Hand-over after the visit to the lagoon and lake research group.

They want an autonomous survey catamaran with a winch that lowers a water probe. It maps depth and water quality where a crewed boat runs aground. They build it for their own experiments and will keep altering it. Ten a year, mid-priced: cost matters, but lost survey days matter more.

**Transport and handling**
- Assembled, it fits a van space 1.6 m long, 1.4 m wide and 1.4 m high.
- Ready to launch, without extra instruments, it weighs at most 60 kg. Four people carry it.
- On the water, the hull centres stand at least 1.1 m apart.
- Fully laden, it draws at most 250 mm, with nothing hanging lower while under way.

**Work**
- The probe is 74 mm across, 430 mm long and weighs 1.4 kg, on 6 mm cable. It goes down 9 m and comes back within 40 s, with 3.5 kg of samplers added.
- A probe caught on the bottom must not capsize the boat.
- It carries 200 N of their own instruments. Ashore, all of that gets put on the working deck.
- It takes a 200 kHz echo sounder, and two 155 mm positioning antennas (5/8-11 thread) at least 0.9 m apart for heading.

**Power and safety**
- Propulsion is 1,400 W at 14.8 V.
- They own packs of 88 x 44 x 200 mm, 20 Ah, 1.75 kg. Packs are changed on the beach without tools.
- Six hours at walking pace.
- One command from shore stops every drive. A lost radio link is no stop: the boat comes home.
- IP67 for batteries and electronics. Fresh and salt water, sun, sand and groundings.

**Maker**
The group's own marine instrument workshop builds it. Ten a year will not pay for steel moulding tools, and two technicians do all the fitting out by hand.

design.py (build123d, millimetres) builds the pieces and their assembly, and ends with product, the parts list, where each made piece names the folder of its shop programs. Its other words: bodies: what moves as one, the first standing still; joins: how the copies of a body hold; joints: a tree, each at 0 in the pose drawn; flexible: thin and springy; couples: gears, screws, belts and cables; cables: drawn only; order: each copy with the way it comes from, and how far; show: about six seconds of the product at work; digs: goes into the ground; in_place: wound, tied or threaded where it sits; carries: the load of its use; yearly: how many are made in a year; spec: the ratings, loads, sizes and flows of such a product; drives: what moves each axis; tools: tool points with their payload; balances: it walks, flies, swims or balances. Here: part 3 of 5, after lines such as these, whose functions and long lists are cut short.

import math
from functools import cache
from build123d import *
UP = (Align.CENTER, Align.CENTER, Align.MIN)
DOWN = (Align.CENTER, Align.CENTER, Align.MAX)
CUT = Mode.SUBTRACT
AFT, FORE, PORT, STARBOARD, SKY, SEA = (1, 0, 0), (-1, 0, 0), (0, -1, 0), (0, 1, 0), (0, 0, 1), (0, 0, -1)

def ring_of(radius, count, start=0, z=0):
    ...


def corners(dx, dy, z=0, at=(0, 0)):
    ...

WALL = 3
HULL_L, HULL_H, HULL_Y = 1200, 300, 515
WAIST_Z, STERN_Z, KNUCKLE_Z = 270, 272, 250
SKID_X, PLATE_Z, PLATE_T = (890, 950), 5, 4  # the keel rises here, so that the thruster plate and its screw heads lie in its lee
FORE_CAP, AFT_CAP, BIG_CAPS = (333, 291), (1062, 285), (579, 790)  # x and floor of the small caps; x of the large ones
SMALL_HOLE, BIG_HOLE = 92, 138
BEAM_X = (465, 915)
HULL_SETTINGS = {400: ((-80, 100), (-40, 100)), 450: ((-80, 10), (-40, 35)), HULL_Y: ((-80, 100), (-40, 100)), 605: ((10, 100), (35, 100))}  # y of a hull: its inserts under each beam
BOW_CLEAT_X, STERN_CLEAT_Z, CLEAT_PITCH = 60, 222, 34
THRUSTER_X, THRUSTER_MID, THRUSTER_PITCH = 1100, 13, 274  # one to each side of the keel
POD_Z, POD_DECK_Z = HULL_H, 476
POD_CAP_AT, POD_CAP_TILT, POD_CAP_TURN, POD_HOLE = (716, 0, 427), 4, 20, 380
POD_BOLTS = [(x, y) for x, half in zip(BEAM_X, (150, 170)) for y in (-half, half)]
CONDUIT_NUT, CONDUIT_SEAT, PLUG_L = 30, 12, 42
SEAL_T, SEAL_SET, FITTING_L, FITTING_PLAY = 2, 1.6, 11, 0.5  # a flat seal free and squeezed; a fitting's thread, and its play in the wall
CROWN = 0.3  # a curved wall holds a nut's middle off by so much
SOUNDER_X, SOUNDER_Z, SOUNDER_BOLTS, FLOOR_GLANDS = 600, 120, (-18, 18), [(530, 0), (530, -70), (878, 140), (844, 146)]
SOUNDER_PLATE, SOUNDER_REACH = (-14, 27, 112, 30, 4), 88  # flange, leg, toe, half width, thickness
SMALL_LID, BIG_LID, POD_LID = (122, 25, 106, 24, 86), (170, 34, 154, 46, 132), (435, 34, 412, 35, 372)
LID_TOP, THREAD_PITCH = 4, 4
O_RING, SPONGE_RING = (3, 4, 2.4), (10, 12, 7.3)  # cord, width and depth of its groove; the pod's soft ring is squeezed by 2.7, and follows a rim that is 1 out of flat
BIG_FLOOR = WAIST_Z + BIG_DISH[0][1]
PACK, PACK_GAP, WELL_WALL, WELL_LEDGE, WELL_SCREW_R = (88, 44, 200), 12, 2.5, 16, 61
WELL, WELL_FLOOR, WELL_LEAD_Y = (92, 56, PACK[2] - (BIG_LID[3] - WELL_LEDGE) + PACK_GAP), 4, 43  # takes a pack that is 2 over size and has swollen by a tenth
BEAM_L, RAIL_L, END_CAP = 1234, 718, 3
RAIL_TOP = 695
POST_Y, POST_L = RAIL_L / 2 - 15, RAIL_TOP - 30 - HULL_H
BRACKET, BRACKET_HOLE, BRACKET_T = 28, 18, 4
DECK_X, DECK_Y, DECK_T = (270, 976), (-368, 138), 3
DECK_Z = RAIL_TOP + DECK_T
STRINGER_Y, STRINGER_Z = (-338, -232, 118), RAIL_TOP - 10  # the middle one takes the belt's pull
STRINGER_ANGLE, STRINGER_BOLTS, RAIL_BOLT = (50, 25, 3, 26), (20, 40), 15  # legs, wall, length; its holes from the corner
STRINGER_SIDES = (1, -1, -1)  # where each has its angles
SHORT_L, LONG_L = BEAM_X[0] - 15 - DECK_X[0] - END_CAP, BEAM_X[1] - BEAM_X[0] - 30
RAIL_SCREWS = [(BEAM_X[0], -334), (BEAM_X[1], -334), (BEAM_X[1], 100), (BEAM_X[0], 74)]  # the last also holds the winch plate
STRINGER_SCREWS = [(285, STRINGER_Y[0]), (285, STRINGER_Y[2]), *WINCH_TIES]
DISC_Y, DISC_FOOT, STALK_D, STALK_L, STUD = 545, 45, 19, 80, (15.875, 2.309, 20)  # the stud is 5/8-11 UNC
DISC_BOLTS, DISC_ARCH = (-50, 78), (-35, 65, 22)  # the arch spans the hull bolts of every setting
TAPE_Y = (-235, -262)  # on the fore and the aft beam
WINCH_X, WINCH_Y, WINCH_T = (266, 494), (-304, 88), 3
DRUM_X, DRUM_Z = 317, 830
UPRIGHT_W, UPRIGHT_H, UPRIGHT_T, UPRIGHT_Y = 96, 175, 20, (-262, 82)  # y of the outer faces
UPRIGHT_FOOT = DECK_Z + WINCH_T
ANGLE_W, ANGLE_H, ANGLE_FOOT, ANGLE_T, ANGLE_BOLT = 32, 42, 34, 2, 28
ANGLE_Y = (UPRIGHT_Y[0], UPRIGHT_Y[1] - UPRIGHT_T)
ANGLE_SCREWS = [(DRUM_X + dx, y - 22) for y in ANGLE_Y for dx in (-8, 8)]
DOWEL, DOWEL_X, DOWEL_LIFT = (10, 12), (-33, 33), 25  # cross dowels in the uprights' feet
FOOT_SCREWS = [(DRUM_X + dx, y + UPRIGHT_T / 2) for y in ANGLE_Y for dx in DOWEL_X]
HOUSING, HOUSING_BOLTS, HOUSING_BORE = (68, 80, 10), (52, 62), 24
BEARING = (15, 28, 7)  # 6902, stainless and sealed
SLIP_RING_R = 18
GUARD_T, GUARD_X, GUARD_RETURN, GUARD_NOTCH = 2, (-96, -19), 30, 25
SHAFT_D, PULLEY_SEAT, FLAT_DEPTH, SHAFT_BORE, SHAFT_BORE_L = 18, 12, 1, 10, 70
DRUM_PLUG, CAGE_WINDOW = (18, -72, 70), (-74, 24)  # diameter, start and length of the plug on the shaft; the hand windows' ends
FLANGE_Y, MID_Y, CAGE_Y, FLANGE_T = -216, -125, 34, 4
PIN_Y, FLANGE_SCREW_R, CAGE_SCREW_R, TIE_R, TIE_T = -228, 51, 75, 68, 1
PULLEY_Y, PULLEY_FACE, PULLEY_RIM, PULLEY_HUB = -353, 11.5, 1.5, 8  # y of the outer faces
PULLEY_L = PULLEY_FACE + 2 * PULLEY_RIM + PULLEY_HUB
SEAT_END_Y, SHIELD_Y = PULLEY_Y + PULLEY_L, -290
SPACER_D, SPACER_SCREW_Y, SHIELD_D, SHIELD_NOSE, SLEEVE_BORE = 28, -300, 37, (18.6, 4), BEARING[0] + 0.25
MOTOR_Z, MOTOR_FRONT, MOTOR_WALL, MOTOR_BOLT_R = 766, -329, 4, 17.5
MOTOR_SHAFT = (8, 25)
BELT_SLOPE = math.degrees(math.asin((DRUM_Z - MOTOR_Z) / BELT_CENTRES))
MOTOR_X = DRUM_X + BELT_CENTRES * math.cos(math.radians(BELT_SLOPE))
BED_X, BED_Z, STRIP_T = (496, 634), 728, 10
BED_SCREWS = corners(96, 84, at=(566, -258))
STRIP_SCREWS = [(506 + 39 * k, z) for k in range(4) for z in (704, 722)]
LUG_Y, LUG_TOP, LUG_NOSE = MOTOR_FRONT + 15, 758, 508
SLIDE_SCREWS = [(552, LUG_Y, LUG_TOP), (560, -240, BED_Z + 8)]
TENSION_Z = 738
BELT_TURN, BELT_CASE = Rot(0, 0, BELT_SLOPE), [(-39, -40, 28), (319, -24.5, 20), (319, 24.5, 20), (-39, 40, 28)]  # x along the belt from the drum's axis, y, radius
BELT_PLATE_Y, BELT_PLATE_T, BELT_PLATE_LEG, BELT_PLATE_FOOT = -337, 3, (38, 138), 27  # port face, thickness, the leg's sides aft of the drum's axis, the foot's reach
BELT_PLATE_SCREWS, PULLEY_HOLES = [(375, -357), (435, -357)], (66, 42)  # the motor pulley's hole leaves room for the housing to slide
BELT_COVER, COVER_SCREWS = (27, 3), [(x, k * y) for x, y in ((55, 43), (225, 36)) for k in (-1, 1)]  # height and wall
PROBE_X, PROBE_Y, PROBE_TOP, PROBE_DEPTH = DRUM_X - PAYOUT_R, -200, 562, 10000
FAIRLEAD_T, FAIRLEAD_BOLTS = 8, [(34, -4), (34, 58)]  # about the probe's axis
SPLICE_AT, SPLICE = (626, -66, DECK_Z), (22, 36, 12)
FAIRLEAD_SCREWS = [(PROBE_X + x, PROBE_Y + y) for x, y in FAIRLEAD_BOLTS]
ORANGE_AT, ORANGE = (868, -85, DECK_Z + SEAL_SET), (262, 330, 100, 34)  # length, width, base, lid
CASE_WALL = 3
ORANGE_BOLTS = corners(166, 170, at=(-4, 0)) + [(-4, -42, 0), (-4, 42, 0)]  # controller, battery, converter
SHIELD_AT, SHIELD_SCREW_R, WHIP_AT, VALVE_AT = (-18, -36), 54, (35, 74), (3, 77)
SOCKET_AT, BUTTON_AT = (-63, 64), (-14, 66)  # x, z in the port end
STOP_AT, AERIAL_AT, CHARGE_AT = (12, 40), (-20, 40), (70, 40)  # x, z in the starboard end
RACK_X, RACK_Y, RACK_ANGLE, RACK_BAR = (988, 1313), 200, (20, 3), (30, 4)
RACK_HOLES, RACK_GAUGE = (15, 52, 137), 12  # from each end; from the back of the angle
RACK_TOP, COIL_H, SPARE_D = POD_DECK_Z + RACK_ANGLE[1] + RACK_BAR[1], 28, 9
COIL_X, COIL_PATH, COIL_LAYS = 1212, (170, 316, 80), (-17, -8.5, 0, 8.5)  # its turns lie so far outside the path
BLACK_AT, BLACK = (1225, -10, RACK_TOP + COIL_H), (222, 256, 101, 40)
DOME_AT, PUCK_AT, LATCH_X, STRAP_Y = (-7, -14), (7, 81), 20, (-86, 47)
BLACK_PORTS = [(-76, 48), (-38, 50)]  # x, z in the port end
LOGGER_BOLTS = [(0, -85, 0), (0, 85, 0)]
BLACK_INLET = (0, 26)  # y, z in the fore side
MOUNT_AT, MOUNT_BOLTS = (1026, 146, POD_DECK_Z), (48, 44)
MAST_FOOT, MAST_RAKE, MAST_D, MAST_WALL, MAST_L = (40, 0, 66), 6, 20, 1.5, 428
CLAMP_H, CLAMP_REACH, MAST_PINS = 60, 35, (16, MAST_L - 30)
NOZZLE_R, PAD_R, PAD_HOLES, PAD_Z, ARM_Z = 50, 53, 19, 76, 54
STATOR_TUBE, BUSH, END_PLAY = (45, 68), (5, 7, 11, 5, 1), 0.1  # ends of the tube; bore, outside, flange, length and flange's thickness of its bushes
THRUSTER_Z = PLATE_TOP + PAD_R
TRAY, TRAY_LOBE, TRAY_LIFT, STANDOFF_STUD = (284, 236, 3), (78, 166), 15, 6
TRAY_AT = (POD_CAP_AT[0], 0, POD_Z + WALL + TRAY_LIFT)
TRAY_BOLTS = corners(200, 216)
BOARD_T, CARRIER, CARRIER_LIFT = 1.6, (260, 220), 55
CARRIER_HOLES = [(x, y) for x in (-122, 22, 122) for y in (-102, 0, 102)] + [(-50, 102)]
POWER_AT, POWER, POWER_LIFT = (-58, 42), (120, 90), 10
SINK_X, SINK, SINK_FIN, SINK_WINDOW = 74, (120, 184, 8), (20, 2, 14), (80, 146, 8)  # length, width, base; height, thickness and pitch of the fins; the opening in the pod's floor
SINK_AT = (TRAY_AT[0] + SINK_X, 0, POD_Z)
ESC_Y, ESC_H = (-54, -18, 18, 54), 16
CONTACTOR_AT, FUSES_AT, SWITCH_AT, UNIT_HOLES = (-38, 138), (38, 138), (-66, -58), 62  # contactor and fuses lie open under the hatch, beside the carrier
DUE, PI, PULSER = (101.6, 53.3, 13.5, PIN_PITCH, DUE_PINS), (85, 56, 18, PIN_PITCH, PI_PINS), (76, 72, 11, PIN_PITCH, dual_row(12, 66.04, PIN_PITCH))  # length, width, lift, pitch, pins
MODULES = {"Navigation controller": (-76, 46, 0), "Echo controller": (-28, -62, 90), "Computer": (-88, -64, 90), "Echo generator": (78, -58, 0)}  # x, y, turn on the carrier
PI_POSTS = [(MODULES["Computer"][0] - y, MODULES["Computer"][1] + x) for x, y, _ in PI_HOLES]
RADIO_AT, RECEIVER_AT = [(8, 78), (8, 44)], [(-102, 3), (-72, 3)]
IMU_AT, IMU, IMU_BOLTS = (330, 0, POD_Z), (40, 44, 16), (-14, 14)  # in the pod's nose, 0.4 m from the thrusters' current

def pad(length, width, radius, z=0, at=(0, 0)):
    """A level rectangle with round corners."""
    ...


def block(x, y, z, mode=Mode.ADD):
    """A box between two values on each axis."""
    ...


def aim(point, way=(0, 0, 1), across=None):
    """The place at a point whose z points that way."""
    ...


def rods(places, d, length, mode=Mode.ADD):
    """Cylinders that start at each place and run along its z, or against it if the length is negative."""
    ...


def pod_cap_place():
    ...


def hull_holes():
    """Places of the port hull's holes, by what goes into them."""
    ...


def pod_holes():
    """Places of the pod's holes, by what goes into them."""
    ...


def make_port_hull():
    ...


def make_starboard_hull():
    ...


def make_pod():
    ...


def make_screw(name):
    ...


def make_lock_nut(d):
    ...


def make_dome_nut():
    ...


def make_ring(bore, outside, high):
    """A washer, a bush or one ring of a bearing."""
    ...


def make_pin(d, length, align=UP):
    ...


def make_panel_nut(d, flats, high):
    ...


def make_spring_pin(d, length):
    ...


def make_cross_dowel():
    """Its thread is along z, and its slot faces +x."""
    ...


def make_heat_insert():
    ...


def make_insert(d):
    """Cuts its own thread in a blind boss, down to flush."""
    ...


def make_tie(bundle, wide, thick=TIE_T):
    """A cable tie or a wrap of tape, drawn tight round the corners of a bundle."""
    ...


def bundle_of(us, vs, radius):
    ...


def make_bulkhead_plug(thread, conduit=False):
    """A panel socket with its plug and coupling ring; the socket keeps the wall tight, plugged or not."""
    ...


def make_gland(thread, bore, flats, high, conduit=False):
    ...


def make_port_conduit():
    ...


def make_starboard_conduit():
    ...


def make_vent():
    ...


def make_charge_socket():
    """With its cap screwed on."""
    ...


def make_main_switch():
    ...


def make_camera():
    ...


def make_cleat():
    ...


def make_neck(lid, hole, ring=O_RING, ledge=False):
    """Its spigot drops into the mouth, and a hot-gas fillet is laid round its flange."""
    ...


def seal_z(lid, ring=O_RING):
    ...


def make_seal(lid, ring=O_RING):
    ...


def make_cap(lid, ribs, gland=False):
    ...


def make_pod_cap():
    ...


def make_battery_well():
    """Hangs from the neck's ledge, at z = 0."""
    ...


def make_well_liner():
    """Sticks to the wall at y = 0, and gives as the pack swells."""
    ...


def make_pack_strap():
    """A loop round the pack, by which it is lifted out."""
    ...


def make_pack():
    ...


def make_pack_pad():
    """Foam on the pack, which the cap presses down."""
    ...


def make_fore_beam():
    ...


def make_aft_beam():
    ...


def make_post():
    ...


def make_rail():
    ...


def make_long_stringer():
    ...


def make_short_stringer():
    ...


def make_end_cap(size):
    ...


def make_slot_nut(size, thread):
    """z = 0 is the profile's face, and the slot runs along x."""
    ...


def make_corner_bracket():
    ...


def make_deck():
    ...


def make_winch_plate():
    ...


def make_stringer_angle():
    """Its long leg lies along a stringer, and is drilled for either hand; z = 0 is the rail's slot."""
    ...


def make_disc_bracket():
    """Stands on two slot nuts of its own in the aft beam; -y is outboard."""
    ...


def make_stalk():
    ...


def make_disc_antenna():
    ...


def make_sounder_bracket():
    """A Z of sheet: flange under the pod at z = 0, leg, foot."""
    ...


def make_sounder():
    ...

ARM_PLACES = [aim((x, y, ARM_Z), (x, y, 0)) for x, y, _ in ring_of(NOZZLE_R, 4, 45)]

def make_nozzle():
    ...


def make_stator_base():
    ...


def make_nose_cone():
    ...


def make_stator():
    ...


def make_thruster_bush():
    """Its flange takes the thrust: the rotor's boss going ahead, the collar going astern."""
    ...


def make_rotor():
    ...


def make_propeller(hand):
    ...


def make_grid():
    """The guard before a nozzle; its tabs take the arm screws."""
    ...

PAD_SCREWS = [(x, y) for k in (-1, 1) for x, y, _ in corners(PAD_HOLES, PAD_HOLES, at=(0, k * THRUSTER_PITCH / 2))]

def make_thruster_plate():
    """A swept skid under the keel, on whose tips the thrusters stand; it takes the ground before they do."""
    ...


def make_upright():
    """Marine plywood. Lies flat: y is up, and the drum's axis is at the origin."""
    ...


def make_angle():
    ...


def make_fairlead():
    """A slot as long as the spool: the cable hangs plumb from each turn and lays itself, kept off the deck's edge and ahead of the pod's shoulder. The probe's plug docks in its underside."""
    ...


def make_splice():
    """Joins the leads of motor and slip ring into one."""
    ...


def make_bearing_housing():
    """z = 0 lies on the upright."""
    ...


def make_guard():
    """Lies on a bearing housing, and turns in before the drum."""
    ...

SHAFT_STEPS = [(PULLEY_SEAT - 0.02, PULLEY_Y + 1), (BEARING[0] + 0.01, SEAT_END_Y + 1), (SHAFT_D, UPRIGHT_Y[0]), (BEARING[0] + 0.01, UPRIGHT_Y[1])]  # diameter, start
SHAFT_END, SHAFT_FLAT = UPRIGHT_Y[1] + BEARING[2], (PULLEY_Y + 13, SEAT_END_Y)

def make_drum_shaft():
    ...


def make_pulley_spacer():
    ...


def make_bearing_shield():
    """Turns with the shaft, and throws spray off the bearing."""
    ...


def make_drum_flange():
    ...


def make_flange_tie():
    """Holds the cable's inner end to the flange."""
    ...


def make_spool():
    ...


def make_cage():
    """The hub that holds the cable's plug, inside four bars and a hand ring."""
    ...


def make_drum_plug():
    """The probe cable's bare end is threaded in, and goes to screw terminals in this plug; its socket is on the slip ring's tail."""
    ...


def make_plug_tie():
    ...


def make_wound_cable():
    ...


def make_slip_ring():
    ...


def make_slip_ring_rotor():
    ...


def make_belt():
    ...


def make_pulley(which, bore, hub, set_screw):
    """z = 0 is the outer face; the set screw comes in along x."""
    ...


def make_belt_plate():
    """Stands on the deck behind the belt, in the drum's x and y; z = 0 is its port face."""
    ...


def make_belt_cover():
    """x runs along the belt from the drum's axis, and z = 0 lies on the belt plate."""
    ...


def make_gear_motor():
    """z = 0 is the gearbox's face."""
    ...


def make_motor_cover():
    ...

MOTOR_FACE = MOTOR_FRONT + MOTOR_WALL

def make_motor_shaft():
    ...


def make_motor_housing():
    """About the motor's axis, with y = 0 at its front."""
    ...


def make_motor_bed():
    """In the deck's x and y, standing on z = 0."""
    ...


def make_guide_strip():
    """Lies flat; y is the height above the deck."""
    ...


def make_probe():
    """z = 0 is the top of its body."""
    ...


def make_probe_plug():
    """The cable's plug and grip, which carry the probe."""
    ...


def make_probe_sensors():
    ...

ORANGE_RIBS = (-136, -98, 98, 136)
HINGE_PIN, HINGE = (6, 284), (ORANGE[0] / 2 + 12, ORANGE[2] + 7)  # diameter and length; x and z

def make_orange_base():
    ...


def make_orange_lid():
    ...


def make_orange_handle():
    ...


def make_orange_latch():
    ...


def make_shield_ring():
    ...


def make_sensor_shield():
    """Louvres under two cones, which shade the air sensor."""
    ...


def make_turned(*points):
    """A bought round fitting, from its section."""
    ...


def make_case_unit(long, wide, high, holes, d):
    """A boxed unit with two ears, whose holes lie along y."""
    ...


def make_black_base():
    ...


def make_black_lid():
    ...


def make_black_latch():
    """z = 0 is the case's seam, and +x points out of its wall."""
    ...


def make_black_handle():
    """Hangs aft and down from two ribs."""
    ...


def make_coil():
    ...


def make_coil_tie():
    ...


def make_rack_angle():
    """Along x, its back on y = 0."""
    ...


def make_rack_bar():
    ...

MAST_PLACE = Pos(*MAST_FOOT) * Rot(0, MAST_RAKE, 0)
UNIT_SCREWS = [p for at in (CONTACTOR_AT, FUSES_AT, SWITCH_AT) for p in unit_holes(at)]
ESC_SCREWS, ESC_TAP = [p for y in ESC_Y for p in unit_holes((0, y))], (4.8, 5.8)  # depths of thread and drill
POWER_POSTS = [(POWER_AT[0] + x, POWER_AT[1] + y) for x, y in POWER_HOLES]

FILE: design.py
def make_module(form, parts, holes=()):
    """A plug-in board on its header strips; parts: x, y, length, width, height (below it, if negative)."""
    long, wide, lift, pitch, pins = form
    with BuildPart() as module:
        extrude(pad(long, wide, 2, lift), BOARD_T)
        with Locations(*pins):
            Box(pitch, pitch, lift, align=UP)
        for x, y, _ in holes:
            rods([(x, y, lift)], 2.7, BOARD_T, CUT)
        for x, y, a, b, high in parts:
            start = lift + BOARD_T if high > 0 else lift
            block((x - a / 2, x + a / 2), (y - b / 2, y + b / 2), (start, start + high))
    return module.part


# ---------------------------------------------------------------- places
def spot(p):
    return p if isinstance(p, Location) else Pos(*p)


def on(base, places):
    return [base * spot(p) for p in places]


def out(places, distance):
    """The same places, that far along their own z."""
    return [spot(p) * Pos(0, 0, distance) for p in places]


def flipped(places):
    return [spot(p) * Rot(180, 0, 0) for p in places]


def across(place):
    """The place that answers to this one on the other side of the boat."""
    plane, flip = Plane(spot(place)), lambda v: (v.X, -v.Y, v.Z)
    return aim(flip(plane.origin), flip(plane.z_dir), flip(plane.x_dir))


def both(places):
    return [spot(p) for p in places] + [across(p) for p in places]


def hulls(places):
    return both(on(PORT_HULL, places))


PORT_HULL = Pos(0, -HULL_Y, 0)
SMALL_NECKS = hulls([(x, 0, z) for x, z in (FORE_CAP, AFT_CAP)])
BIG_NECKS = hulls([(x, 0, BIG_FLOOR) for x in BIG_CAPS])
WELLS, PACKS = out(BIG_NECKS, WELL_LEDGE), out(BIG_NECKS, BIG_LID[3] - PACK_GAP - PACK[2])
CLEATS = hulls([aim((BOW_CLEAT_X, 0, HULL_H), SKY, AFT), aim((HULL_L, 0, STERN_CLEAT_Z), AFT, STARBOARD)])
PLATES = hulls([(THRUSTER_X, THRUSTER_MID, PLATE_Z)])
THRUSTERS = [aim((THRUSTER_X - PAD_Z, side * (HULL_Y - THRUSTER_MID) + k * THRUSTER_PITCH / 2, THRUSTER_Z), AFT, PORT) for side in (-1, 1) for k in (-1, 1)]
ALONG_Y = lambda x, z: aim((x, 0, z), PORT, AFT)  # a profile across the boat, its y up
BEAM_TOPS = hulls([(x, y, HULL_H) for x, bolts in zip(BEAM_X, HULL_SETTINGS[HULL_Y]) for y in bolts])

UNDER_BEAMS = [aim((x, y, WAIST_Z), SEA) for x, y in POD_BOLTS]
BRACKETS = [aim((x, k * (POST_Y + 15), HULL_H), SKY, (0, k, 0)) for x in BEAM_X for k in (-1, 1)] + [aim((x, k * (POST_Y - 15), RAIL_TOP - 30), SEA, (0, -k, 0)) for x in BEAM_X for k in (-1, 1)]
BRACKET_FEET = [b * aim((BRACKET_HOLE, 0, 0), SKY, AFT) for b in BRACKETS]
BRACKET_BACKS = [b * aim((0, 0, BRACKET_HOLE), AFT, SKY) for b in BRACKETS]
DISC_FEET = [Pos(BEAM_X[1], -DISC_Y, HULL_H), Pos(BEAM_X[1], DISC_Y, HULL_H) * Rot(0, 0, 180)]
DISC_NUTS = [f * aim((0, y, 0), SKY, STARBOARD) for y in DISC_BOLTS[::-1] for f in DISC_FEET]
RAIL_NUTS = [aim((x, y, RAIL_TOP), SKY, STARBOARD) for x, y in RAIL_SCREWS]
STRINGER_NUTS = [aim((x, y, RAIL_TOP), SKY, AFT) for x, y in STRINGER_SCREWS]
STRINGER_ENDS = [(x + 15 * way, way, y + 10 * side, side) for y, side in zip(STRINGER_Y, STRINGER_SIDES) for x, way in ((BEAM_X[0], -1), (BEAM_X[0], 1), (BEAM_X[1], -1))]  # corners with a rail
END_RAIL_NUTS = [aim((x, y + side * RAIL_BOLT, RAIL_TOP - 15), (way, 0, 0), STARBOARD) for x, way, y, side in STRINGER_ENDS]
END_SIDE_NUTS = [aim((x + way * u, y, STRINGER_Z), (0, side, 0), AFT) for x, way, y, side in STRINGER_ENDS for u in STRINGER_BOLTS]
DRUM, MOTOR = aim((DRUM_X, 0, DRUM_Z), STARBOARD, AFT), aim((MOTOR_X, 0, MOTOR_Z), STARBOARD, AFT)
HOUSINGS = [aim((DRUM_X, y, DRUM_Z), way, AFT) for y, way in zip(UPRIGHT_Y, (PORT, STARBOARD))]
HOUSING_HOLES = [h * Pos(*p) for h in HOUSINGS for p in corners(*HOUSING_BOLTS)]
ANGLE_HOLES = [aim((DRUM_X, y + UPRIGHT_T, UPRIGHT_FOOT + ANGLE_BOLT), STARBOARD) for y in ANGLE_Y]
SLIP_RING = HOUSINGS[1] * Pos(0, 0, HOUSING[2])
SET_SCREW_Y = PULLEY_Y + PULLEY_L - PULLEY_HUB / 2
ORANGE_CASE, BLACK_CASE, MOUNT, TRAY_PLACE = Pos(*ORANGE_AT), Pos(*BLACK_AT), Pos(*MOUNT_AT), Pos(*TRAY_AT)
ORANGE_TOP, BLACK_TOP = ORANGE_CASE * Pos(0, 0, sum(ORANGE[2:])), BLACK_CASE * Pos(0, 0, sum(BLACK[2:]))
SHIELD = ORANGE_TOP * Pos(*SHIELD_AT)
ORANGE_PORTS = [ORANGE_CASE * aim((u, -ORANGE[1] / 2, z), PORT, AFT) for u, z in (SOCKET_AT, BUTTON_AT)]
ORANGE_INLETS = [ORANGE_CASE * aim((u, ORANGE[1] / 2, z), STARBOARD, AFT) for u, z in (STOP_AT, AERIAL_AT, CHARGE_AT)]
BLACK_SOCKETS = [BLACK_CASE * aim((u, -BLACK[1] / 2, z), PORT, AFT) for u, z in BLACK_PORTS]
BLACK_GLANDS = [BLACK_SOCKETS[0], BLACK_CASE * aim((-BLACK[0] / 2, *BLACK_INLET), FORE, SKY)]
BLACK_LATCHES = [BLACK_CASE * Pos(LATCH_X, k * BLACK[1] / 2, BLACK[2]) * Rot(0, 0, 90 * k) for k in (-1, 1)]
RACK_BARS = [(x, 0, RACK_TOP - RACK_BAR[1]) for x in (RACK_X[0] + RACK_HOLES[2], RACK_X[1] - RACK_HOLES[0])]
RACK_JOINTS = both([(x, RACK_GAUGE - RACK_Y, RACK_TOP) for x, _, _ in RACK_BARS])
MAST = MOUNT * MAST_PLACE
MAST_TOP = MAST * Pos(0, 0, MAST_L)
PROBE_PLACE = Pos(PROBE_X, PROBE_Y, PROBE_TOP)
SOUNDER_AT, SINK_FACE = (SOUNDER_X - SOUNDER_REACH, 0, SOUNDER_Z), Pos(*SINK_AT) * Pos(0, 0, -SEAL_SET)
PLUG_AT = ((SHAFT_D + DRUM_PLUG[0]) / 2, 0, DRUM_PLUG[1])
CASE_FLOORS = on(ORANGE_CASE, ORANGE_BOLTS) + on(BLACK_CASE, LOGGER_BOLTS)
CASE_HEADS = flipped(out(on(ORANGE_CASE, ORANGE_BOLTS), -SEAL_SET - DECK_T) + on(BLACK_CASE, LOGGER_BOLTS))  # the faces that their screws seal on
SHIELD_HOLES = on(SHIELD, flipped(ring_of(SHIELD_SCREW_R, 4, 35, -CASE_WALL)))
TRAY_TOP = TRAY_PLACE * Pos(0, 0, TRAY[2])
CARRIER_TOP = TRAY_TOP * Pos(0, 0, CARRIER_LIFT + BOARD_T)
module_at = lambda name: [CARRIER_TOP * Pos(*MODULES[name][:2]) * Rot(0, 0, MODULES[name][2])]

# what passes through a watertight wall: its seal, its nut, the wall, and its places on the wall's outer face
BULKHEADS = {
    "Vent plug": ("Seal M12", "Panel nut M12", WALL, hulls(hull_holes()["vent"])),
    "Pod vent": ("Seal M12", "Panel nut M12", WALL + CROWN, pod_holes()["vent"]),
    "Conduit fitting": ("Seal M20", "Panel nut M20", WALL + CROWN, hulls(hull_holes()["conduit"])),
    "Cap gland": ("Seal M16", "Panel nut M16", LID_TOP, out(SMALL_NECKS[1::2], SMALL_LID[3] + LID_TOP)),
    "Pod gland": ("Seal M16", "Panel nut M16", WALL, pod_holes()["gland"]),
    "Thruster plug": ("Seal M20", "Panel nut M20", WALL + CROWN, pod_holes()["lead"]),
    "Hull plug": ("Seal M25", "Panel nut M25", WALL + CROWN, pod_holes()["harness"]),
    "Main switch": ("Seal M16", "Panel nut M16", WALL, pod_holes()["switch"]),
    "Camera": ("Seal M20", "Panel nut M20", WALL, pod_holes()["camera"]),
    "Winch plug": ("Seal M20", "Panel nut M20", CASE_WALL, ORANGE_PORTS[:1]),
    "Winch button": ("Seal M19", "Panel nut M19", CASE_WALL, ORANGE_PORTS[1:]),
    "Stop gland": ("Seal M12", "Panel nut M12", CASE_WALL, ORANGE_INLETS[:1]),
    "Aerial gland": ("Seal M12", "Panel nut M12", CASE_WALL, ORANGE_INLETS[1:2]),
    "Charge socket": ("Seal M12", "Panel nut M12", CASE_WALL, ORANGE_INLETS[2:]),
    "Air sensor": ("Seal M12", "Panel nut M12", CASE_WALL, [SHIELD]),
    "Whip antenna": ("Seal M6", "Panel nut M6", CASE_WALL, [ORANGE_TOP * Pos(*WHIP_AT)]),
    "Case valve": ("Seal M12", "Panel nut M12", CASE_WALL, [ORANGE_TOP * Pos(*VALVE_AT)]),
    "Logger gland": ("Seal M12", "Panel nut M12", CASE_WALL, BLACK_GLANDS),
    "Elbow plug": ("Seal M20", "Panel nut M20", CASE_WALL, BLACK_SOCKETS[1:]),
    "Dome antenna": ("Wide gasket", "Panel nut M12", CASE_WALL, [BLACK_TOP * Pos(*DOME_AT)]),
    "Puck antenna": ("Wide gasket", "Panel nut M12", CASE_WALL, [BLACK_TOP * Pos(*PUCK_AT)]),
}


def seats(part):
    """Fitting, wall and place for each copy of a seal or nut."""
    return [(name, wall, place) for name, (*parts, wall, places) in BULKHEADS.items() if part in parts for place in places]


def squeezed(places):
    return out(places, (SEAL_SET - SEAL_T) / 2)


def seals(part):
    return squeezed([place for _, _, place in seats(part)])


def nuts(part):
    return flipped([place * Pos(0, 0, -wall) for _, wall, place in seats(part)])


def on_seal(name):
    return out(BULKHEADS[name][3], SEAL_SET)


AT = {
    "Port hull": [PORT_HULL],
    "Starboard hull": [Pos(0, HULL_Y, 0)],
    "Pod": [Pos()],
    "Small neck": SMALL_NECKS,
    "Large neck": BIG_NECKS,
    "Pod neck": [pod_cap_place()],
    "Small seal": out(SMALL_NECKS, seal_z(SMALL_LID)),
    "Large seal": out(BIG_NECKS, seal_z(BIG_LID)),
    "Pod seal": out([pod_cap_place()], seal_z(POD_LID, SPONGE_RING)),
    "Fore cap": SMALL_NECKS[0::2],
    "Aft cap": SMALL_NECKS[1::2],
    "Large cap": BIG_NECKS,
    "Pod cap": [pod_cap_place() * Rot(0, 0, POD_CAP_TURN)],
    "Battery well": WELLS,
    "Well screw": [w * Pos(*p) for w in WELLS for p in ring_of(WELL_SCREW_R, 2, 90, 3)],
    "Well liner": [w * Rot(0, 0, turn) * Pos(0, -WELL[1] / 2, -15) for w in WELLS for turn in (0, 180)],
    "Battery pack": PACKS,
    "Pack strap": [p * aim((0, 0, 0), AFT, STARBOARD) for p in PACKS],
    "Pack pad": out(BIG_NECKS, BIG_LID[3] - PACK_GAP),
    "Insert M6": hulls(hull_holes()["beam"] + hull_holes()["plate"]),
    "Insert M4": hulls(hull_holes()["cleat"]),
    "Pod insert M6": pod_holes()["beam"],
    "Pod insert M5": [p for use in ("sounder", "sink", "rack", "mount", "blank") for p in pod_holes()[use]],
    "Vent plug": on_seal("Vent plug"),
    "Pod vent": on_seal("Pod vent"),
    "Cleat": CLEATS,
    "Cleat screw": [c * Pos(k * CLEAT_PITCH / 2, 0, 25) for c in CLEATS for k in (-1, 1)],
    "Conduit fitting": on_seal("Conduit fitting"),
    "Hull plug": on_seal("Hull plug"),
    "Port conduit": [Pos()],
    "Starboard conduit": [Pos()],
    "Cap gland": on_seal("Cap gland"),
    "Pod gland": on_seal("Pod gland"),
    "Thruster plug": on_seal("Thruster plug"),
    "Main switch": on_seal("Main switch"),
    "Camera": on_seal("Camera"),
    "Seal M6": seals("Seal M6"),
    "Seal M12": seals("Seal M12"),
    "Seal M16": seals("Seal M16"),
    "Seal M19": seals("Seal M19"),
    "Seal M20": seals("Seal M20"),
    "Seal M25": seals("Seal M25"),
    "Wide gasket": seals("Wide gasket") + squeezed(out(on_seal("Dome antenna"), 2)),
    "Panel nut M6": nuts("Panel nut M6"),
    "Panel nut M12": nuts("Panel nut M12"),
    "Panel nut M16": nuts("Panel nut M16"),
    "Panel nut M19": nuts("Panel nut M19"),
    "Panel nut M20": nuts("Panel nut M20"),
    "Panel nut M25": nuts("Panel nut M25"),
    "Blanking screw": pod_holes()["blank"],
    "Thruster plate": PLATES,
    "Plate washer": out(hulls(hull_holes()["plate"]), PLATE_T),
    "Plate screw": out(hulls(hull_holes()["plate"]), PLATE_T + 1.6),
    "Pad screw": [p * aim((x, y, 0.04), SEA) for p in PLATES for x, y in PAD_SCREWS],
    "Nozzle": THRUSTERS,
    "Stator base": THRUSTERS,
    "Nose cone": THRUSTERS,
    "Stator": THRUSTERS,
    "Thruster bearing": [t * aim((0, 0, z), way) for t in THRUSTERS for z, way in zip(STATOR_TUBE, (SEA, SKY))],
    "Shaft collar": flipped(out(THRUSTERS, STATOR_TUBE[0] - BUSH[4] - END_PLAY)),
    "Rotor": THRUSTERS,
    "Right propeller": THRUSTERS[0::2],
    "Left propeller": THRUSTERS[1::2],
    "Grid": THRUSTERS,
    "Grid screw": [t * p for t in THRUSTERS for p in out(ARM_PLACES, 2)],
    "Fore beam": [ALONG_Y(BEAM_X[0], HULL_H - 15)],
    "Aft beam": [ALONG_Y(BEAM_X[1], HULL_H - 15)],
    "Beam washer": BEAM_TOPS + UNDER_BEAMS,
    "Beam screw": out(BEAM_TOPS + UNDER_BEAMS, 3),
    "Tape": [ALONG_Y(x, HULL_H - 15) * Pos(0, 0, -y) for x, y in zip(BEAM_X, TAPE_Y)],
    "Post": [Pos(x, k * POST_Y, HULL_H + POST_L / 2) for x in BEAM_X for k in (-1, 1)],
    "Rail": [ALONG_Y(x, RAIL_TOP - 15) for x in BEAM_X],
    "End cap": both([aim((x, -long / 2, z - 15), PORT, AFT) for x in BEAM_X for long, z in ((BEAM_L, HULL_H), (RAIL_L, RAIL_TOP))]),
    "Corner bracket": BRACKETS,
    "Bracket screw": out(BRACKET_FEET + BRACKET_BACKS, BRACKET_T),
    "Slot nut M6": BRACKET_FEET + BRACKET_BACKS + DISC_NUTS + RAIL_NUTS + END_RAIL_NUTS,
    "Short stringer": [aim((BEAM_X[0] - 15 - SHORT_L / 2, y, STRINGER_Z), AFT, STARBOARD) for y in STRINGER_Y],
    "Long stringer": [aim((sum(BEAM_X) / 2, y, STRINGER_Z), AFT, STARBOARD) for y in STRINGER_Y],
    "Stringer angle": [aim((x, y, RAIL_TOP - 15), (0, 0, way * side), (way, 0, 0)) for x, way, y, side in STRINGER_ENDS],
    "Rail screw": out(END_RAIL_NUTS, STRINGER_ANGLE[2]),
    "Stringer screw": out(END_SIDE_NUTS, STRINGER_ANGLE[2]),
    "Stringer cap": [aim((DECK_X[0] + END_CAP, y, STRINGER_Z), FORE, STARBOARD) for y in STRINGER_Y],
    "Slot nut M5": STRINGER_NUTS + END_SIDE_NUTS,
    "Deck": [Pos(0, 0, RAIL_TOP)],
    "Deck screw": out(RAIL_NUTS[:3], DECK_T),
    "Edge screw": out(STRINGER_NUTS, DECK_T),
    "Winch plate": [Pos(0, 0, DECK_Z)],
    "Winch plate screw": out(RAIL_NUTS[3:], DECK_T + WINCH_T),
    "Disc bracket": DISC_FEET,
    "Disc washer": out(DISC_NUTS, 10),
    "Disc screw": out(DISC_NUTS, 11.6),
    "Stalk": out(DISC_FEET, DISC_FOOT),
    "Stalk washer": flipped(out(DISC_FEET, DISC_FOOT - 15)),
    "Stalk screw": flipped(out(DISC_FEET, DISC_FOOT - 16.6)),
    "Disc antenna": [Pos(BEAM_X[1], k * DISC_Y, HULL_H + DISC_FOOT + STALK_L) for k in (-1, 1)],
    "Sounder bracket": [Pos(SOUNDER_X, 0, POD_Z) * Rot(0, 0, 180)],
    "Sounder screw": out(pod_holes()["sounder"], SOUNDER_PLATE[4]),
    "Echo transducer": [Pos(*SOUNDER_AT)],
    "Transducer nut": out([SOUNDER_AT], SOUNDER_PLATE[4]),
    "Angle": [Pos(DRUM_X, y, UPRIGHT_FOOT) for y in ANGLE_Y],
    "Angle screw": [Pos(x, y, UPRIGHT_FOOT + ANGLE_T) for x, y in ANGLE_SCREWS],
    "Angle nut": [aim((x, y, RAIL_TOP), SEA) for x, y in ANGLE_SCREWS],
    "Fairlead": [Pos(PROBE_X, PROBE_Y, UPRIGHT_FOOT)],
    "Fairlead screw": [Pos(x, y, UPRIGHT_FOOT + FAIRLEAD_T) for x, y in FAIRLEAD_SCREWS],
    "Fairlead nut": [aim((x, y, RAIL_TOP), SEA) for x, y in FAIRLEAD_SCREWS],
    "Upright": [aim((DRUM_X, y + UPRIGHT_T, DRUM_Z), PORT, AFT) for y in ANGLE_Y],
    "Cross dowel": [aim((x, y, UPRIGHT_FOOT + DOWEL_LIFT), SKY, STARBOARD) for x, y in FOOT_SCREWS],
    "Dowel screw": [aim((x, y, RAIL_TOP), SEA) for x, y in FOOT_SCREWS],
    "Upright washer": ANGLE_HOLES,
    "Upright screw": out(ANGLE_HOLES, 1.6),
    "Upright nut": flipped(out(ANGLE_HOLES, -UPRIGHT_T - ANGLE_T)),
    "Bearing housing": HOUSINGS,
    "Bearing outer ring": HOUSINGS,
    "Bearing inner ring": HOUSINGS,
    "Guard": out(HOUSINGS, HOUSING[2]),
    "Housing screw": [p * Pos(0, 0, HOUSING[2] + GUARD_T * (k % 4 < 2)) for k, p in enumerate(HOUSING_HOLES)],
    "Housing washer": flipped(out(HOUSING_HOLES, -UPRIGHT_T)),
    "Housing nut": flipped(out(HOUSING_HOLES, -UPRIGHT_T - 0.8)),
    "Drum shaft": [DRUM],
    "Drum flange": [DRUM],
    "Spool": [DRUM],
    "Cage": [DRUM],
    "Drum pin": [DRUM * aim((0, 0, PIN_Y), AFT)],
    "Flange screw": on(DRUM, flipped(ring_of(FLANGE_SCREW_R, 4, 0, FLANGE_Y))),
    "Cage screw": on(DRUM, flipped(ring_of(CAGE_SCREW_R, 4, 0, MID_Y))),
    "Wound cable": [DRUM],
    "Flange tie": [DRUM * aim((0, 0, 0), PORT, AFT)],
    "Drum plug": on(DRUM, [PLUG_AT]),
    "Plug tie": [DRUM * Pos(0, 0, DRUM_PLUG[1] + share * DRUM_PLUG[2]) for share in (0.25, 0.75)],
    "Bearing shield": out([DRUM], SHIELD_Y),
    "Pulley spacer": out([DRUM], SEAT_END_Y),
    "Spacer set screw": [DRUM * aim((0, -SHAFT_STEPS[1][0] / 2 - 6, SPACER_SCREW_Y), PORT)],
    "Drum pulley": out([DRUM], PULLEY_Y),
    "Drum set screw": [DRUM * aim((PULLEY_SEAT / 2 - FLAT_DEPTH + 10, 0, SET_SCREW_Y), AFT)],
    "Shaft washer": flipped(out([DRUM], PULLEY_Y)),
    "Shaft screw": flipped(out([DRUM], PULLEY_Y - 2)),
    "Slip ring": [SLIP_RING],
    "Slip ring rotor": [SLIP_RING],
    "Rubber coupling": [DRUM * Pos(0, 0, SHAFT_END - 9)],
    "Slip ring screw": on(SLIP_RING, ring_of(SLIP_RING_R, 3, 0, 2.5)),
    "Belt": [DRUM * Pos(0, 0, PULLEY_Y + PULLEY_RIM + PULLEY_FACE / 2) * Rot(0, 0, BELT_SLOPE)],
    "Belt plate": out([DRUM], BELT_PLATE_Y),
    "Belt plate screw": [Pos(x, y, DECK_Z + BELT_PLATE_T) for x, y in BELT_PLATE_SCREWS],
    "Belt plate nut": [aim((x, y, RAIL_TOP), SEA) for x, y in BELT_PLATE_SCREWS],
    "Belt cover": [DRUM * Pos(0, 0, BELT_PLATE_Y) * BELT_TURN],
    "Belt cover screw": flipped([DRUM * Pos(0, 0, BELT_PLATE_Y) * BELT_TURN * Pos(x, y, -BELT_COVER[1]) for x, y in COVER_SCREWS]),
    "Motor bed": [Pos(0, 0, DECK_Z)],
    "Bed screw": [aim((x, y, RAIL_TOP), SEA) for x, y, _ in BED_SCREWS],
    "Bed insert": [Pos(x, y, BED_Z) for x, y, _ in SLIDE_SCREWS] + [aim((BED_X[0], LUG_Y, TENSION_Z), FORE)],
    "Guide strip": [aim((0, MOTOR_FRONT, DECK_Z), PORT, AFT)],
    "Strip screw": [aim((x, MOTOR_FRONT - STRIP_T, z), PORT) for x, z in STRIP_SCREWS],
    "Motor housing": [Pos(MOTOR_X, MOTOR_FRONT, MOTOR_Z)],
    "Slide washer": [Pos(*p) for p in SLIDE_SCREWS],
    "Lug screw": out(SLIDE_SCREWS[:1], 0.8),
    "Foot screw": out(SLIDE_SCREWS[1:], 0.8),
    "Tension screw": [aim((LUG_NOSE - 25, LUG_Y, TENSION_Z), FORE)],
    "Gear motor": out([MOTOR], MOTOR_FACE),
    "Brake and encoder": out([MOTOR], MOTOR_FACE),
    "Motor shaft": out([MOTOR], MOTOR_FACE),
    "Motor screw": on(MOTOR, flipped(ring_of(MOTOR_BOLT_R, 4, 0, MOTOR_FRONT))),
    "Motor pulley": out([MOTOR], PULLEY_Y),
    "Motor set screw": [MOTOR * aim((MOTOR_SHAFT[0] / 2 - FLAT_DEPTH + 8, 0, SET_SCREW_Y), AFT)],
    "Lead splice": [Pos(*SPLICE_AT)],
    "Probe": [PROBE_PLACE],
    "Probe ring": out([PROBE_PLACE], -135),
    "Probe plug": [PROBE_PLACE],
    "Probe sensors": [PROBE_PLACE],
    "Orange case": [ORANGE_CASE],
    "Orange lid": [ORANGE_CASE],
    "Hinge pin": [ORANGE_CASE * aim((HINGE[0], -HINGE_PIN[1] / 2, HINGE[1]), STARBOARD)],
    "Orange handle": [ORANGE_CASE],
    "Orange latch": [ORANGE_CASE * Pos(-ORANGE[0] / 2, k * sum(ORANGE_RIBS[2:]) / 2, ORANGE[2]) * Rot(0, 0, 180) for k in (-1, 1)],
    "Winch controller": [ORANGE_CASE * Pos(ORANGE_BOLTS[0][0], 0, CASE_WALL)],
    "Winch battery": [ORANGE_CASE * Pos(ORANGE_BOLTS[2][0], 0, CASE_WALL)],
    "Probe supply": [ORANGE_CASE * Pos(ORANGE_BOLTS[4][0], 0, CASE_WALL)],
    "Case screw": out(CASE_HEADS, SEAL_SET),
    "Seal M5": squeezed(flipped(on(ORANGE_CASE, ORANGE_BOLTS)) + CASE_HEADS + pod_holes()["tray"]),
    "Case nut": out(CASE_FLOORS, CASE_WALL + 2),
    "Winch plug": on_seal("Winch plug"),
    "Winch button": on_seal("Winch button"),
    "Stop gland": on_seal("Stop gland"),
    "Aerial gland": on_seal("Aerial gland"),
    "Charge socket": on_seal("Charge socket"),
    "Shield ring": [SHIELD],
    "Sensor shield": out([SHIELD], 5),
    "Shield screw": on(SHIELD, ring_of(SHIELD_SCREW_R, 4, 35, 10.98)),
    "Seal M4": squeezed(SHIELD_HOLES + pod_holes()["inertial"]),
    "Shield nut": out(SHIELD_HOLES, SEAL_SET),
    "Air sensor": on_seal("Air sensor"),
    "Whip antenna": on_seal("Whip antenna"),
    "Case valve": on_seal("Case valve"),
    "Rack angle": [Pos(sum(RACK_X) / 2, k * RACK_Y, POD_DECK_Z) * Rot(0, 0, 90 + 90 * k) for k in (-1, 1)],
    "Rack screw": out(pod_holes()["rack"], RACK_ANGLE[1]),
    "Rack bar": [Pos(*p) for p in RACK_BARS],
    "Bar washer": RACK_JOINTS,
    "Bar screw": out(RACK_JOINTS, 1),
    "Bar nut": flipped(out(RACK_JOINTS, POD_DECK_Z - RACK_TOP)),
    "Spare cable": [Pos(COIL_X, 0, RACK_TOP)],
    "Coil tie": [Pos(COIL_X + COIL_PATH[2] - COIL_PATH[0] / 2, COIL_PATH[2] - COIL_PATH[1] / 2, RACK_TOP) * Rot(0, 0, 252) * aim((0, 0, 0), PORT, AFT)],
    "Black case": [BLACK_CASE],
    "Black lid": [BLACK_CASE],
    "Black handle": [BLACK_CASE],
    "Black latch": BLACK_LATCHES,
    "Latch slide": BLACK_LATCHES,
    "Logger": out([BLACK_CASE], CASE_WALL),
    "Logger gland": on_seal("Logger gland"),
    "Elbow plug": on_seal("Elbow plug"),
    "Ground plate": on_seal("Dome antenna"),
    "Dome antenna": out(on_seal("Dome antenna"), 2 + SEAL_SET),
    "Puck antenna": on_seal("Puck antenna"),
    "Strap": [BLACK_CASE * Pos(0, y, 0) for y in STRAP_Y],
    "Strap buckle": [BLACK_CASE * Pos(BLACK[0] / 2 + 13.5, y, BLACK[2]) for y in STRAP_Y],
    "Mast mount": [MOUNT],
    "Mount screw": out(pod_holes()["mount"], 7),
    "Mast": [MAST],
    "Mast screw": [MAST * aim((0, -14.5, MAST_PINS[0]), PORT)],
    "Mast nut": [MAST * aim((0, 14.5, MAST_PINS[0]), STARBOARD)],
    "Mast clamp": [MAST_TOP],
    "Clamp screw": [MAST * aim((0, 15, MAST_PINS[1]), STARBOARD)],
    "Antenna ferrule": [MAST_TOP * Pos(-CLAMP_REACH, 0, 2)],
    "Rod antenna": [MAST_TOP * Pos(-CLAMP_REACH, 0, 2)],
    "Radio": [MAST_TOP * Pos(-CLAMP_REACH, 0, -30)],
    "Tray": [TRAY_PLACE],
    "Tray spacer": flipped(out(pod_holes()["tray"], -WALL)),
    "Tray screw": out(pod_holes()["tray"], SEAL_SET),
    "Tray nut": on(TRAY_TOP, TRAY_BOLTS),
    "Heat sink": [SINK_FACE],
    "Sink gasket": squeezed([SINK_FACE]),
    "Sink washer": out(pod_holes()["sink"], SEAL_SET + SINK[2]),
    "Sink screw": out(pod_holes()["sink"], SEAL_SET + SINK[2] + 1),
    "Speed controller": [SINK_FACE * Pos(0, y, 0) * Rot(0, 0, 90) for y in ESC_Y],
    "Contactor": [TRAY_TOP * Pos(*CONTACTOR_AT) * Rot(0, 0, 90)],
    "Fuse block": [TRAY_TOP * Pos(*FUSES_AT) * Rot(0, 0, 90)],
    "Network switch": [TRAY_TOP * Pos(*SWITCH_AT) * Rot(0, 0, 90)],
    "Unit screw": on(TRAY_TOP, [(x, y, 2) for x, y in UNIT_SCREWS]) + on(SINK_FACE, [(x, y, 2) for x, y in ESC_SCREWS]),
    "Short standoff": on(TRAY_TOP, POWER_POSTS),
    "Long standoff": on(TRAY_TOP, CARRIER_HOLES),
    "Power board": [TRAY_TOP * Pos(*POWER_AT, POWER_LIFT)],
    "Power board screw": on(TRAY_TOP, [(x, y, POWER_LIFT + BOARD_T) for x, y in POWER_POSTS]),
    "Carrier board": out([TRAY_TOP], CARRIER_LIFT),
    "Carrier screw": on(CARRIER_TOP, CARRIER_HOLES),
    "Navigation controller": module_at("Navigation controller"),
    "Echo controller": module_at("Echo controller"),
    "Computer": module_at("Computer"),
    "Computer pillar": on(CARRIER_TOP, PI_POSTS),
    "Computer screw": on(CARRIER_TOP, flipped(out(PI_POSTS, -BOARD_T)) + out(PI_POSTS, PI[2] + BOARD_T)),
    "Echo generator": module_at("Echo generator"),
    "Radio module": [CARRIER_TOP * Pos(*RADIO_AT[0]) * Rot(0, 0, 90)],
    "Short-range radio": [CARRIER_TOP * Pos(*RADIO_AT[1]) * Rot(0, 0, 90)],
    "GNSS receiver": on(CARRIER_TOP, RECEIVER_AT),
    "Inertial unit": out([IMU_AT], WALL),
    "Inertial screw": out(pod_holes()["inertial"], SEAL_SET),
}


def placed(name, piece):
    return [place * piece for place in AT[name]]


if __name__ == "__main__":
    assembly = Compound(children=[
        *placed("Port hull", make_port_hull()),  # Port hull
        *placed("Starboard hull", make_starboard_hull()),  # Starboard hull
        *placed("Pod", make_pod()),  # Pod
        *placed("Small neck", make_neck(SMALL_LID, SMALL_HOLE)),  # Small neck
        *placed("Large neck", make_neck(BIG_LID, BIG_HOLE, ledge=True)),  # Large neck
        *placed("Pod neck", make_neck(POD_LID, POD_HOLE, SPONGE_RING)),  # Pod neck
        *placed("Small seal", make_seal(SMALL_LID)),  # Small seal
        *placed("Large seal", make_seal(BIG_LID)),  # Large seal
        *placed("Pod seal", make_seal(POD_LID, SPONGE_RING)),  # Pod seal
        *placed("Fore cap", make_cap(SMALL_LID, 12)),  # Fore cap
        *placed("Aft cap", make_cap(SMALL_LID, 12, gland=True)),  # Aft cap
        *placed("Large cap", make_cap(BIG_LID, 16)),  # Large cap
        *placed("Pod cap", make_pod_cap()),  # Pod cap
        *placed("Battery well", make_battery_well()),  # Battery well
        *placed("Well screw", make_screw("TAPPING 3.5x13")),  # Well screw
        *placed("Well liner", make_well_liner()),  # Well liner
        *placed("Battery pack", make_pack()),  # Battery pack
        *placed("Pack strap", make_pack_strap()),  # Pack strap
        *placed("Pack pad", make_pack_pad()),  # Pack pad
        *placed("Insert M6", make_insert(6)),  # Insert M6
        *placed("Insert M4", make_insert(4)),  # Insert M4
        *placed("Pod insert M6", make_insert(6)),  # Pod insert M6
        *placed("Pod insert M5", make_insert(5)),  # Pod insert M5
        *placed("Vent plug", make_vent()),  # Vent plug
        *placed("Pod vent", make_vent()),  # Pod vent
        *placed("Cleat", make_cleat()),  # Cleat

        *placed("Cleat screw", make_screw("ISO7380 M4x35")),  # Cleat screw
        *placed("Conduit fitting", make_gland(20, 15, 27, CONDUIT_NUT, conduit=True)),  # Conduit fitting
        *placed("Hull plug", make_bulkhead_plug(25, conduit=True)),  # Hull plug
        *placed("Port conduit", make_port_conduit()),  # Port conduit
        *placed("Starboard conduit", make_starboard_conduit()),  # Starboard conduit
        *placed("Cap gland", make_gland(16, 4.7, 19, 24)),  # Cap gland
        *placed("Pod gland", make_gland(16, 6.2, 19, 24)),  # Pod gland
        *placed("Thruster plug", make_bulkhead_plug(20)),  # Thruster plug
        *placed("Main switch", make_main_switch()),  # Main switch
        *placed("Camera", make_camera()),  # Camera
        *placed("Seal M6", make_ring(6, 10, SEAL_T)),  # Seal M6
        *placed("Seal M12", make_ring(12, 18, SEAL_T)),  # Seal M12
        *placed("Seal M16", make_ring(16, 22, SEAL_T)),  # Seal M16
        *placed("Seal M19", make_ring(19, 25, SEAL_T)),  # Seal M19
        *placed("Seal M20", make_ring(20, 26, SEAL_T)),  # Seal M20
        *placed("Seal M25", make_ring(25, 32, SEAL_T)),  # Seal M25
        *placed("Wide gasket", make_ring(12, 44, SEAL_T)),  # Wide gasket
        *placed("Panel nut M6", make_panel_nut(6, 8, 2)),  # Panel nut M6
        *placed("Panel nut M12", make_panel_nut(12, 18, 5)),  # Panel nut M12
        *placed("Panel nut M16", make_panel_nut(16, 22, 5)),  # Panel nut M16
        *placed("Panel nut M19", make_panel_nut(19, 22, 3)),  # Panel nut M19
        *placed("Panel nut M20", make_panel_nut(20, 26, 5)),  # Panel nut M20
        *placed("Panel nut M25", make_panel_nut(25, 30, 5)),  # Panel nut M25
        *placed("Blanking screw", make_screw("ISO7380 M5x12")),  # Blanking screw
        *placed("Thruster plate", make_thruster_plate()),  # Thruster plate
        *placed("Plate washer", make_ring(6.4, 18, 1.6)),  # Plate washer
        *placed("Plate screw", make_screw("ISO7380 M6x20")),  # Plate screw
        *placed("Pad screw", make_screw("ISO10642 M3x10")),  # Pad screw
        *placed("Nozzle", make_nozzle()),  # Nozzle
        *placed("Stator base", make_stator_base()),  # Stator base
        *placed("Nose cone", make_nose_cone()),  # Nose cone
        *placed("Stator", make_stator()),  # Stator
        *placed("Thruster bearing", make_thruster_bush()),  # Thruster bearing
        *placed("Shaft collar", make_ring(4.94, 11, 6)),  # Shaft collar
        *placed("Rotor", make_rotor()),  # Rotor
        *placed("Right propeller", make_propeller(1)),  # Right propeller
        *placed("Left propeller", make_propeller(-1)),  # Left propeller
        *placed("Grid", make_grid()),  # Grid
        *placed("Grid screw", make_screw("ISO7380 M3x14")),  # Grid screw
        *placed("Fore beam", make_fore_beam()),  # Fore beam
        *placed("Aft beam", make_aft_beam()),  # Aft beam
        *placed("Beam washer", make_ring(6.4, 17, 3)),  # Beam washer
        *placed("Beam screw", make_screw("ISO7380 M6x45")),  # Beam screw
        *placed("Tape", make_tie(bundle_of((-15, 15), (-15, 15), 1), 19, 0.5)),  # Tape
        *placed("Post", make_post()),  # Post
        *placed("Rail", make_rail()),  # Rail
        *placed("End cap", make_end_cap(30)),  # End cap
        *placed("Corner bracket", make_corner_bracket()),  # Corner bracket
        *placed("Bracket screw", make_screw("ISO7380 M6x12")),  # Bracket screw
        *placed("Slot nut M6", make_slot_nut(30, 6)),  # Slot nut M6
        *placed("Short stringer", make_short_stringer()),  # Short stringer
        *placed("Long stringer", make_long_stringer()),  # Long stringer
        *placed("Stringer angle", make_stringer_angle()),  # Stringer angle
        *placed("Rail screw", make_screw("ISO7380 M6x10")),  # Rail screw
        *placed("Stringer screw", make_screw("ISO7380 M5x8")),  # Stringer screw
        *placed("Stringer cap", make_end_cap(20)),  # Stringer cap
        *placed("Slot nut M5", make_slot_nut(20, 5)),  # Slot nut M5
        *placed("Deck", make_deck()),  # Deck
        *placed("Deck screw", make_screw("ISO7380 M6x10")),  # Deck screw
        *placed("Edge screw", make_screw("ISO7380 M5x8")),  # Edge screw
        *placed("Winch plate", make_winch_plate()),  # Winch plate
        *placed("Winch plate screw", make_screw("ISO7380 M6x14")),  # Winch plate screw
        *placed("Disc bracket", make_disc_bracket()),  # Disc bracket
        *placed("Disc washer", make_ring(6.4, 12, 1.6)),  # Disc washer
        *placed("Disc screw", make_screw("ISO7380 M6x20")),  # Disc screw
        *placed("Stalk", make_stalk()),  # Stalk
        *placed("Stalk washer", make_ring(8.4, 16, 1.6)),  # Stalk washer
        *placed("Stalk screw", make_screw("ISO4762 M8x30")),  # Stalk screw
        *placed("Disc antenna", make_disc_antenna()),  # Disc antenna
        *placed("Sounder bracket", make_sounder_bracket()),  # Sounder bracket
        *placed("Sounder screw", make_screw("ISO7380 M5x16")),  # Sounder screw
        *placed("Echo transducer", make_sounder()),  # Echo transducer
        *placed("Transducer nut", make_panel_nut(20, 30, 8)),  # Transducer nut
        *placed("Angle", make_angle()),  # Angle
        *placed("Angle screw", make_screw("ISO7380 M5x16")),  # Angle screw
        *placed("Angle nut", make_lock_nut(5)),  # Angle nut
        *placed("Fairlead", make_fairlead()),  # Fairlead
        *placed("Fairlead screw", make_screw("ISO7380 M5x25")),  # Fairlead screw
        *placed("Fairlead nut", make_lock_nut(5)),  # Fairlead nut
        *placed("Upright", make_upright()),  # Upright
        *placed("Cross dowel", make_cross_dowel()),  # Cross dowel
        *placed("Dowel screw", make_screw("ISO7380 M5x40")),  # Dowel screw
        *placed("Upright washer", make_ring(6.4, 12, 1.6)),  # Upright washer
        *placed("Upright screw", make_screw("ISO7380 M6x35")),  # Upright screw
        *placed("Upright nut", make_lock_nut(6)),  # Upright nut
        *placed("Bearing housing", make_bearing_housing()),  # Bearing housing
        *placed("Bearing outer ring", make_ring(19.3, *BEARING[1:])),  # Bearing outer ring
        *placed("Bearing inner ring", make_ring(BEARING[0], 19.2, BEARING[2])),  # Bearing inner ring
        *placed("Guard", make_guard()),  # Guard
        *placed("Housing screw", make_screw("ISO7380 M4x40")),  # Housing screw
        *placed("Housing washer", make_ring(4.3, 9, 0.8)),  # Housing washer
        *placed("Housing nut", make_lock_nut(4)),  # Housing nut
        *placed("Drum shaft", make_drum_shaft()),  # Drum shaft
        *placed("Drum flange", make_drum_flange()),  # Drum flange
        *placed("Spool", make_spool()),  # Spool
        *placed("Cage", make_cage()),  # Cage
        *placed("Drum pin", make_spring_pin(4, 30)),  # Drum pin
        *placed("Flange screw", make_screw("TAPPING 4.2x19")),  # Flange screw
        *placed("Cage screw", make_screw("TAPPING 3.5x16")),  # Cage screw
        *placed("Wound cable", make_wound_cable()),  # Wound cable
        *placed("Flange tie", make_flange_tie()),  # Flange tie
        *placed("Drum plug", make_drum_plug()),  # Drum plug
        *placed("Plug tie", make_plug_tie()),  # Plug tie
        *placed("Bearing shield", make_bearing_shield()),  # Bearing shield
        *placed("Pulley spacer", make_pulley_spacer()),  # Pulley spacer
        *placed("Spacer set screw", make_pin(5, 6, DOWN)),  # Spacer set screw
        *placed("Drum pulley", make_pulley(0, PULLEY_SEAT, 30, 5)),  # Drum pulley
        *placed("Drum set screw", make_pin(5, 10, DOWN)),  # Drum set screw
        *placed("Shaft washer", make_ring(5.3, 15, 2)),  # Shaft washer
        *placed("Shaft screw", make_screw("ISO7380 M5x12")),  # Shaft screw
        *placed("Slip ring", make_slip_ring()),  # Slip ring
        *placed("Slip ring rotor", make_slip_ring_rotor()),  # Slip ring rotor
        *placed("Rubber coupling", make_ring(7.5, SHAFT_BORE + 0.3, 9)),  # Rubber coupling
        *placed("Slip ring screw", make_screw("ISO7380 M3x10")),  # Slip ring screw
        *placed("Belt", make_belt()),  # Belt
        *placed("Belt plate", make_belt_plate()),  # Belt plate
        *placed("Belt plate screw", make_screw("ISO7380 M5x16")),  # Belt plate screw
        *placed("Belt plate nut", make_lock_nut(5)),  # Belt plate nut
        *placed("Belt cover", make_belt_cover()),  # Belt cover
        *placed("Belt cover screw", make_screw("ISO7380 M3x8")),  # Belt cover screw
        *placed("Motor bed", make_motor_bed()),  # Motor bed
        *placed("Bed screw", make_screw("TAPPING 4.2x16")),  # Bed screw
        *placed("Bed insert", make_heat_insert()),  # Bed insert
        *placed("Guide strip", make_guide_strip()),  # Guide strip
        *placed("Strip screw", make_screw("TAPPING 2.9x19")),  # Strip screw
        *placed("Motor housing", make_motor_housing()),  # Motor housing
        *placed("Slide washer", make_ring(4.3, 9, 0.8)),  # Slide washer
        *placed("Lug screw", make_screw("ISO4762 M4x40")),  # Lug screw
        *placed("Foot screw", make_screw("ISO4762 M4x16")),  # Foot screw
        *placed("Tension screw", make_screw("ISO4762 M4x25")),  # Tension screw
        *placed("Gear motor", make_gear_motor()),  # Gear motor
        *placed("Brake and encoder", make_motor_cover()),  # Brake and encoder
        *placed("Motor shaft", make_motor_shaft()),  # Motor shaft
        *placed("Motor screw", make_screw("ISO7380 M4x10")),  # Motor screw
        *placed("Motor pulley", make_pulley(1, MOTOR_SHAFT[0], 22, 4)),  # Motor pulley
        *placed("Motor set screw", make_pin(4, 8, DOWN)),  # Motor set screw
        *placed("Lead splice", make_splice()),  # Lead splice
        *placed("Probe", make_probe()),  # Probe
        *placed("Probe ring", make_ring(73, 75, 4)),  # Probe ring
        *placed("Probe plug", make_probe_plug()),  # Probe plug
        *placed("Probe sensors", make_probe_sensors()),  # Probe sensors
        *placed("Orange case", make_orange_base()),  # Orange case
        *placed("Orange lid", make_orange_lid()),  # Orange lid
        *placed("Hinge pin", make_pin(*HINGE_PIN)),  # Hinge pin
        *placed("Orange handle", make_orange_handle()),  # Orange handle
        *placed("Orange latch", make_orange_latch()),  # Orange latch
        *placed("Winch controller", make_case_unit(72, 130, 32, ORANGE_BOLTS[1][1] * 2, 5.5)),  # Winch controller
        *placed("Winch battery", make_case_unit(70, 140, 66, ORANGE_BOLTS[1][1] * 2, 5.5)),  # Winch battery
        *placed("Probe supply", make_case_unit(44, 64, 22, ORANGE_BOLTS[5][1] * 2, 5.5)),  # Probe supply
        *placed("Case screw", make_screw("ISO7380 M5x20")),  # Case screw
        *placed("Seal M5", make_ring(5, 16, SEAL_T)),  # Seal M5
        *placed("Case nut", make_lock_nut(5)),  # Case nut
        *placed("Winch plug", make_turned((3.5, -12), (10, -12), (10, 0), (14, 0), (14, 16, 2), (11, 17), (11, 34), (12, 35), (11, 50, 3), (3.5, 50))),  # Winch plug
        *placed("Winch button", make_turned((0, -28), (9.5, -28), (9.5, 0), (13.5, 0), (13.5, 7, 2), (9, 7), (9, 5), (8, 5), (8, 8, 1), (0, 8))),  # Winch button
        *placed("Stop gland", make_gland(12, 6.5, 16, 19)),  # Stop gland
        *placed("Aerial gland", make_gland(12, 5.2, 16, 19)),  # Aerial gland
        *placed("Charge socket", make_charge_socket()),  # Charge socket
        *placed("Shield ring", make_shield_ring()),  # Shield ring
        *placed("Sensor shield", make_sensor_shield()),  # Sensor shield
        *placed("Shield screw", make_screw("ISO10642 M4x20")),  # Shield screw
        *placed("Seal M4", make_ring(4, 9, SEAL_T)),  # Seal M4
        *placed("Shield nut", make_dome_nut()),  # Shield nut
        *placed("Air sensor", make_turned((0, -FITTING_L), (6, -FITTING_L), (6, 0), (9, 0), (9, 6), (7, 6), (7, 52, 4), (0, 52))),  # Air sensor
        *placed("Whip antenna", make_turned((0, -9), (3, -9), (3, 0), (5, 0), (5, 24), (4.4, 26), (3.6, 110, 3), (0, 110))),  # Whip antenna
        *placed("Case valve", make_turned((0, -FITTING_L), (6, -FITTING_L), (6, 0), (15, 0), (15, 12), (13, 13), (13, 26, 8), (0, 26))),  # Case valve
        *placed("Rack angle", make_rack_angle()),  # Rack angle
        *placed("Rack screw", make_screw("ISO7380 M5x16")),  # Rack screw
        *placed("Rack bar", make_rack_bar()),  # Rack bar
        *placed("Bar washer", make_ring(5.3, 10, 1)),  # Bar washer
        *placed("Bar screw", make_screw("ISO7380 M5x16")),  # Bar screw
        *placed("Bar nut", make_lock_nut(5)),  # Bar nut
        *placed("Spare cable", make_coil()),  # Spare cable
        *placed("Coil tie", make_coil_tie()),  # Coil tie
        *placed("Black case", make_black_base()),  # Black case
        *placed("Black lid", make_black_lid()),  # Black lid
        *placed("Black handle", make_black_handle()),  # Black handle
        *placed("Black latch", make_black_latch()),  # Black latch
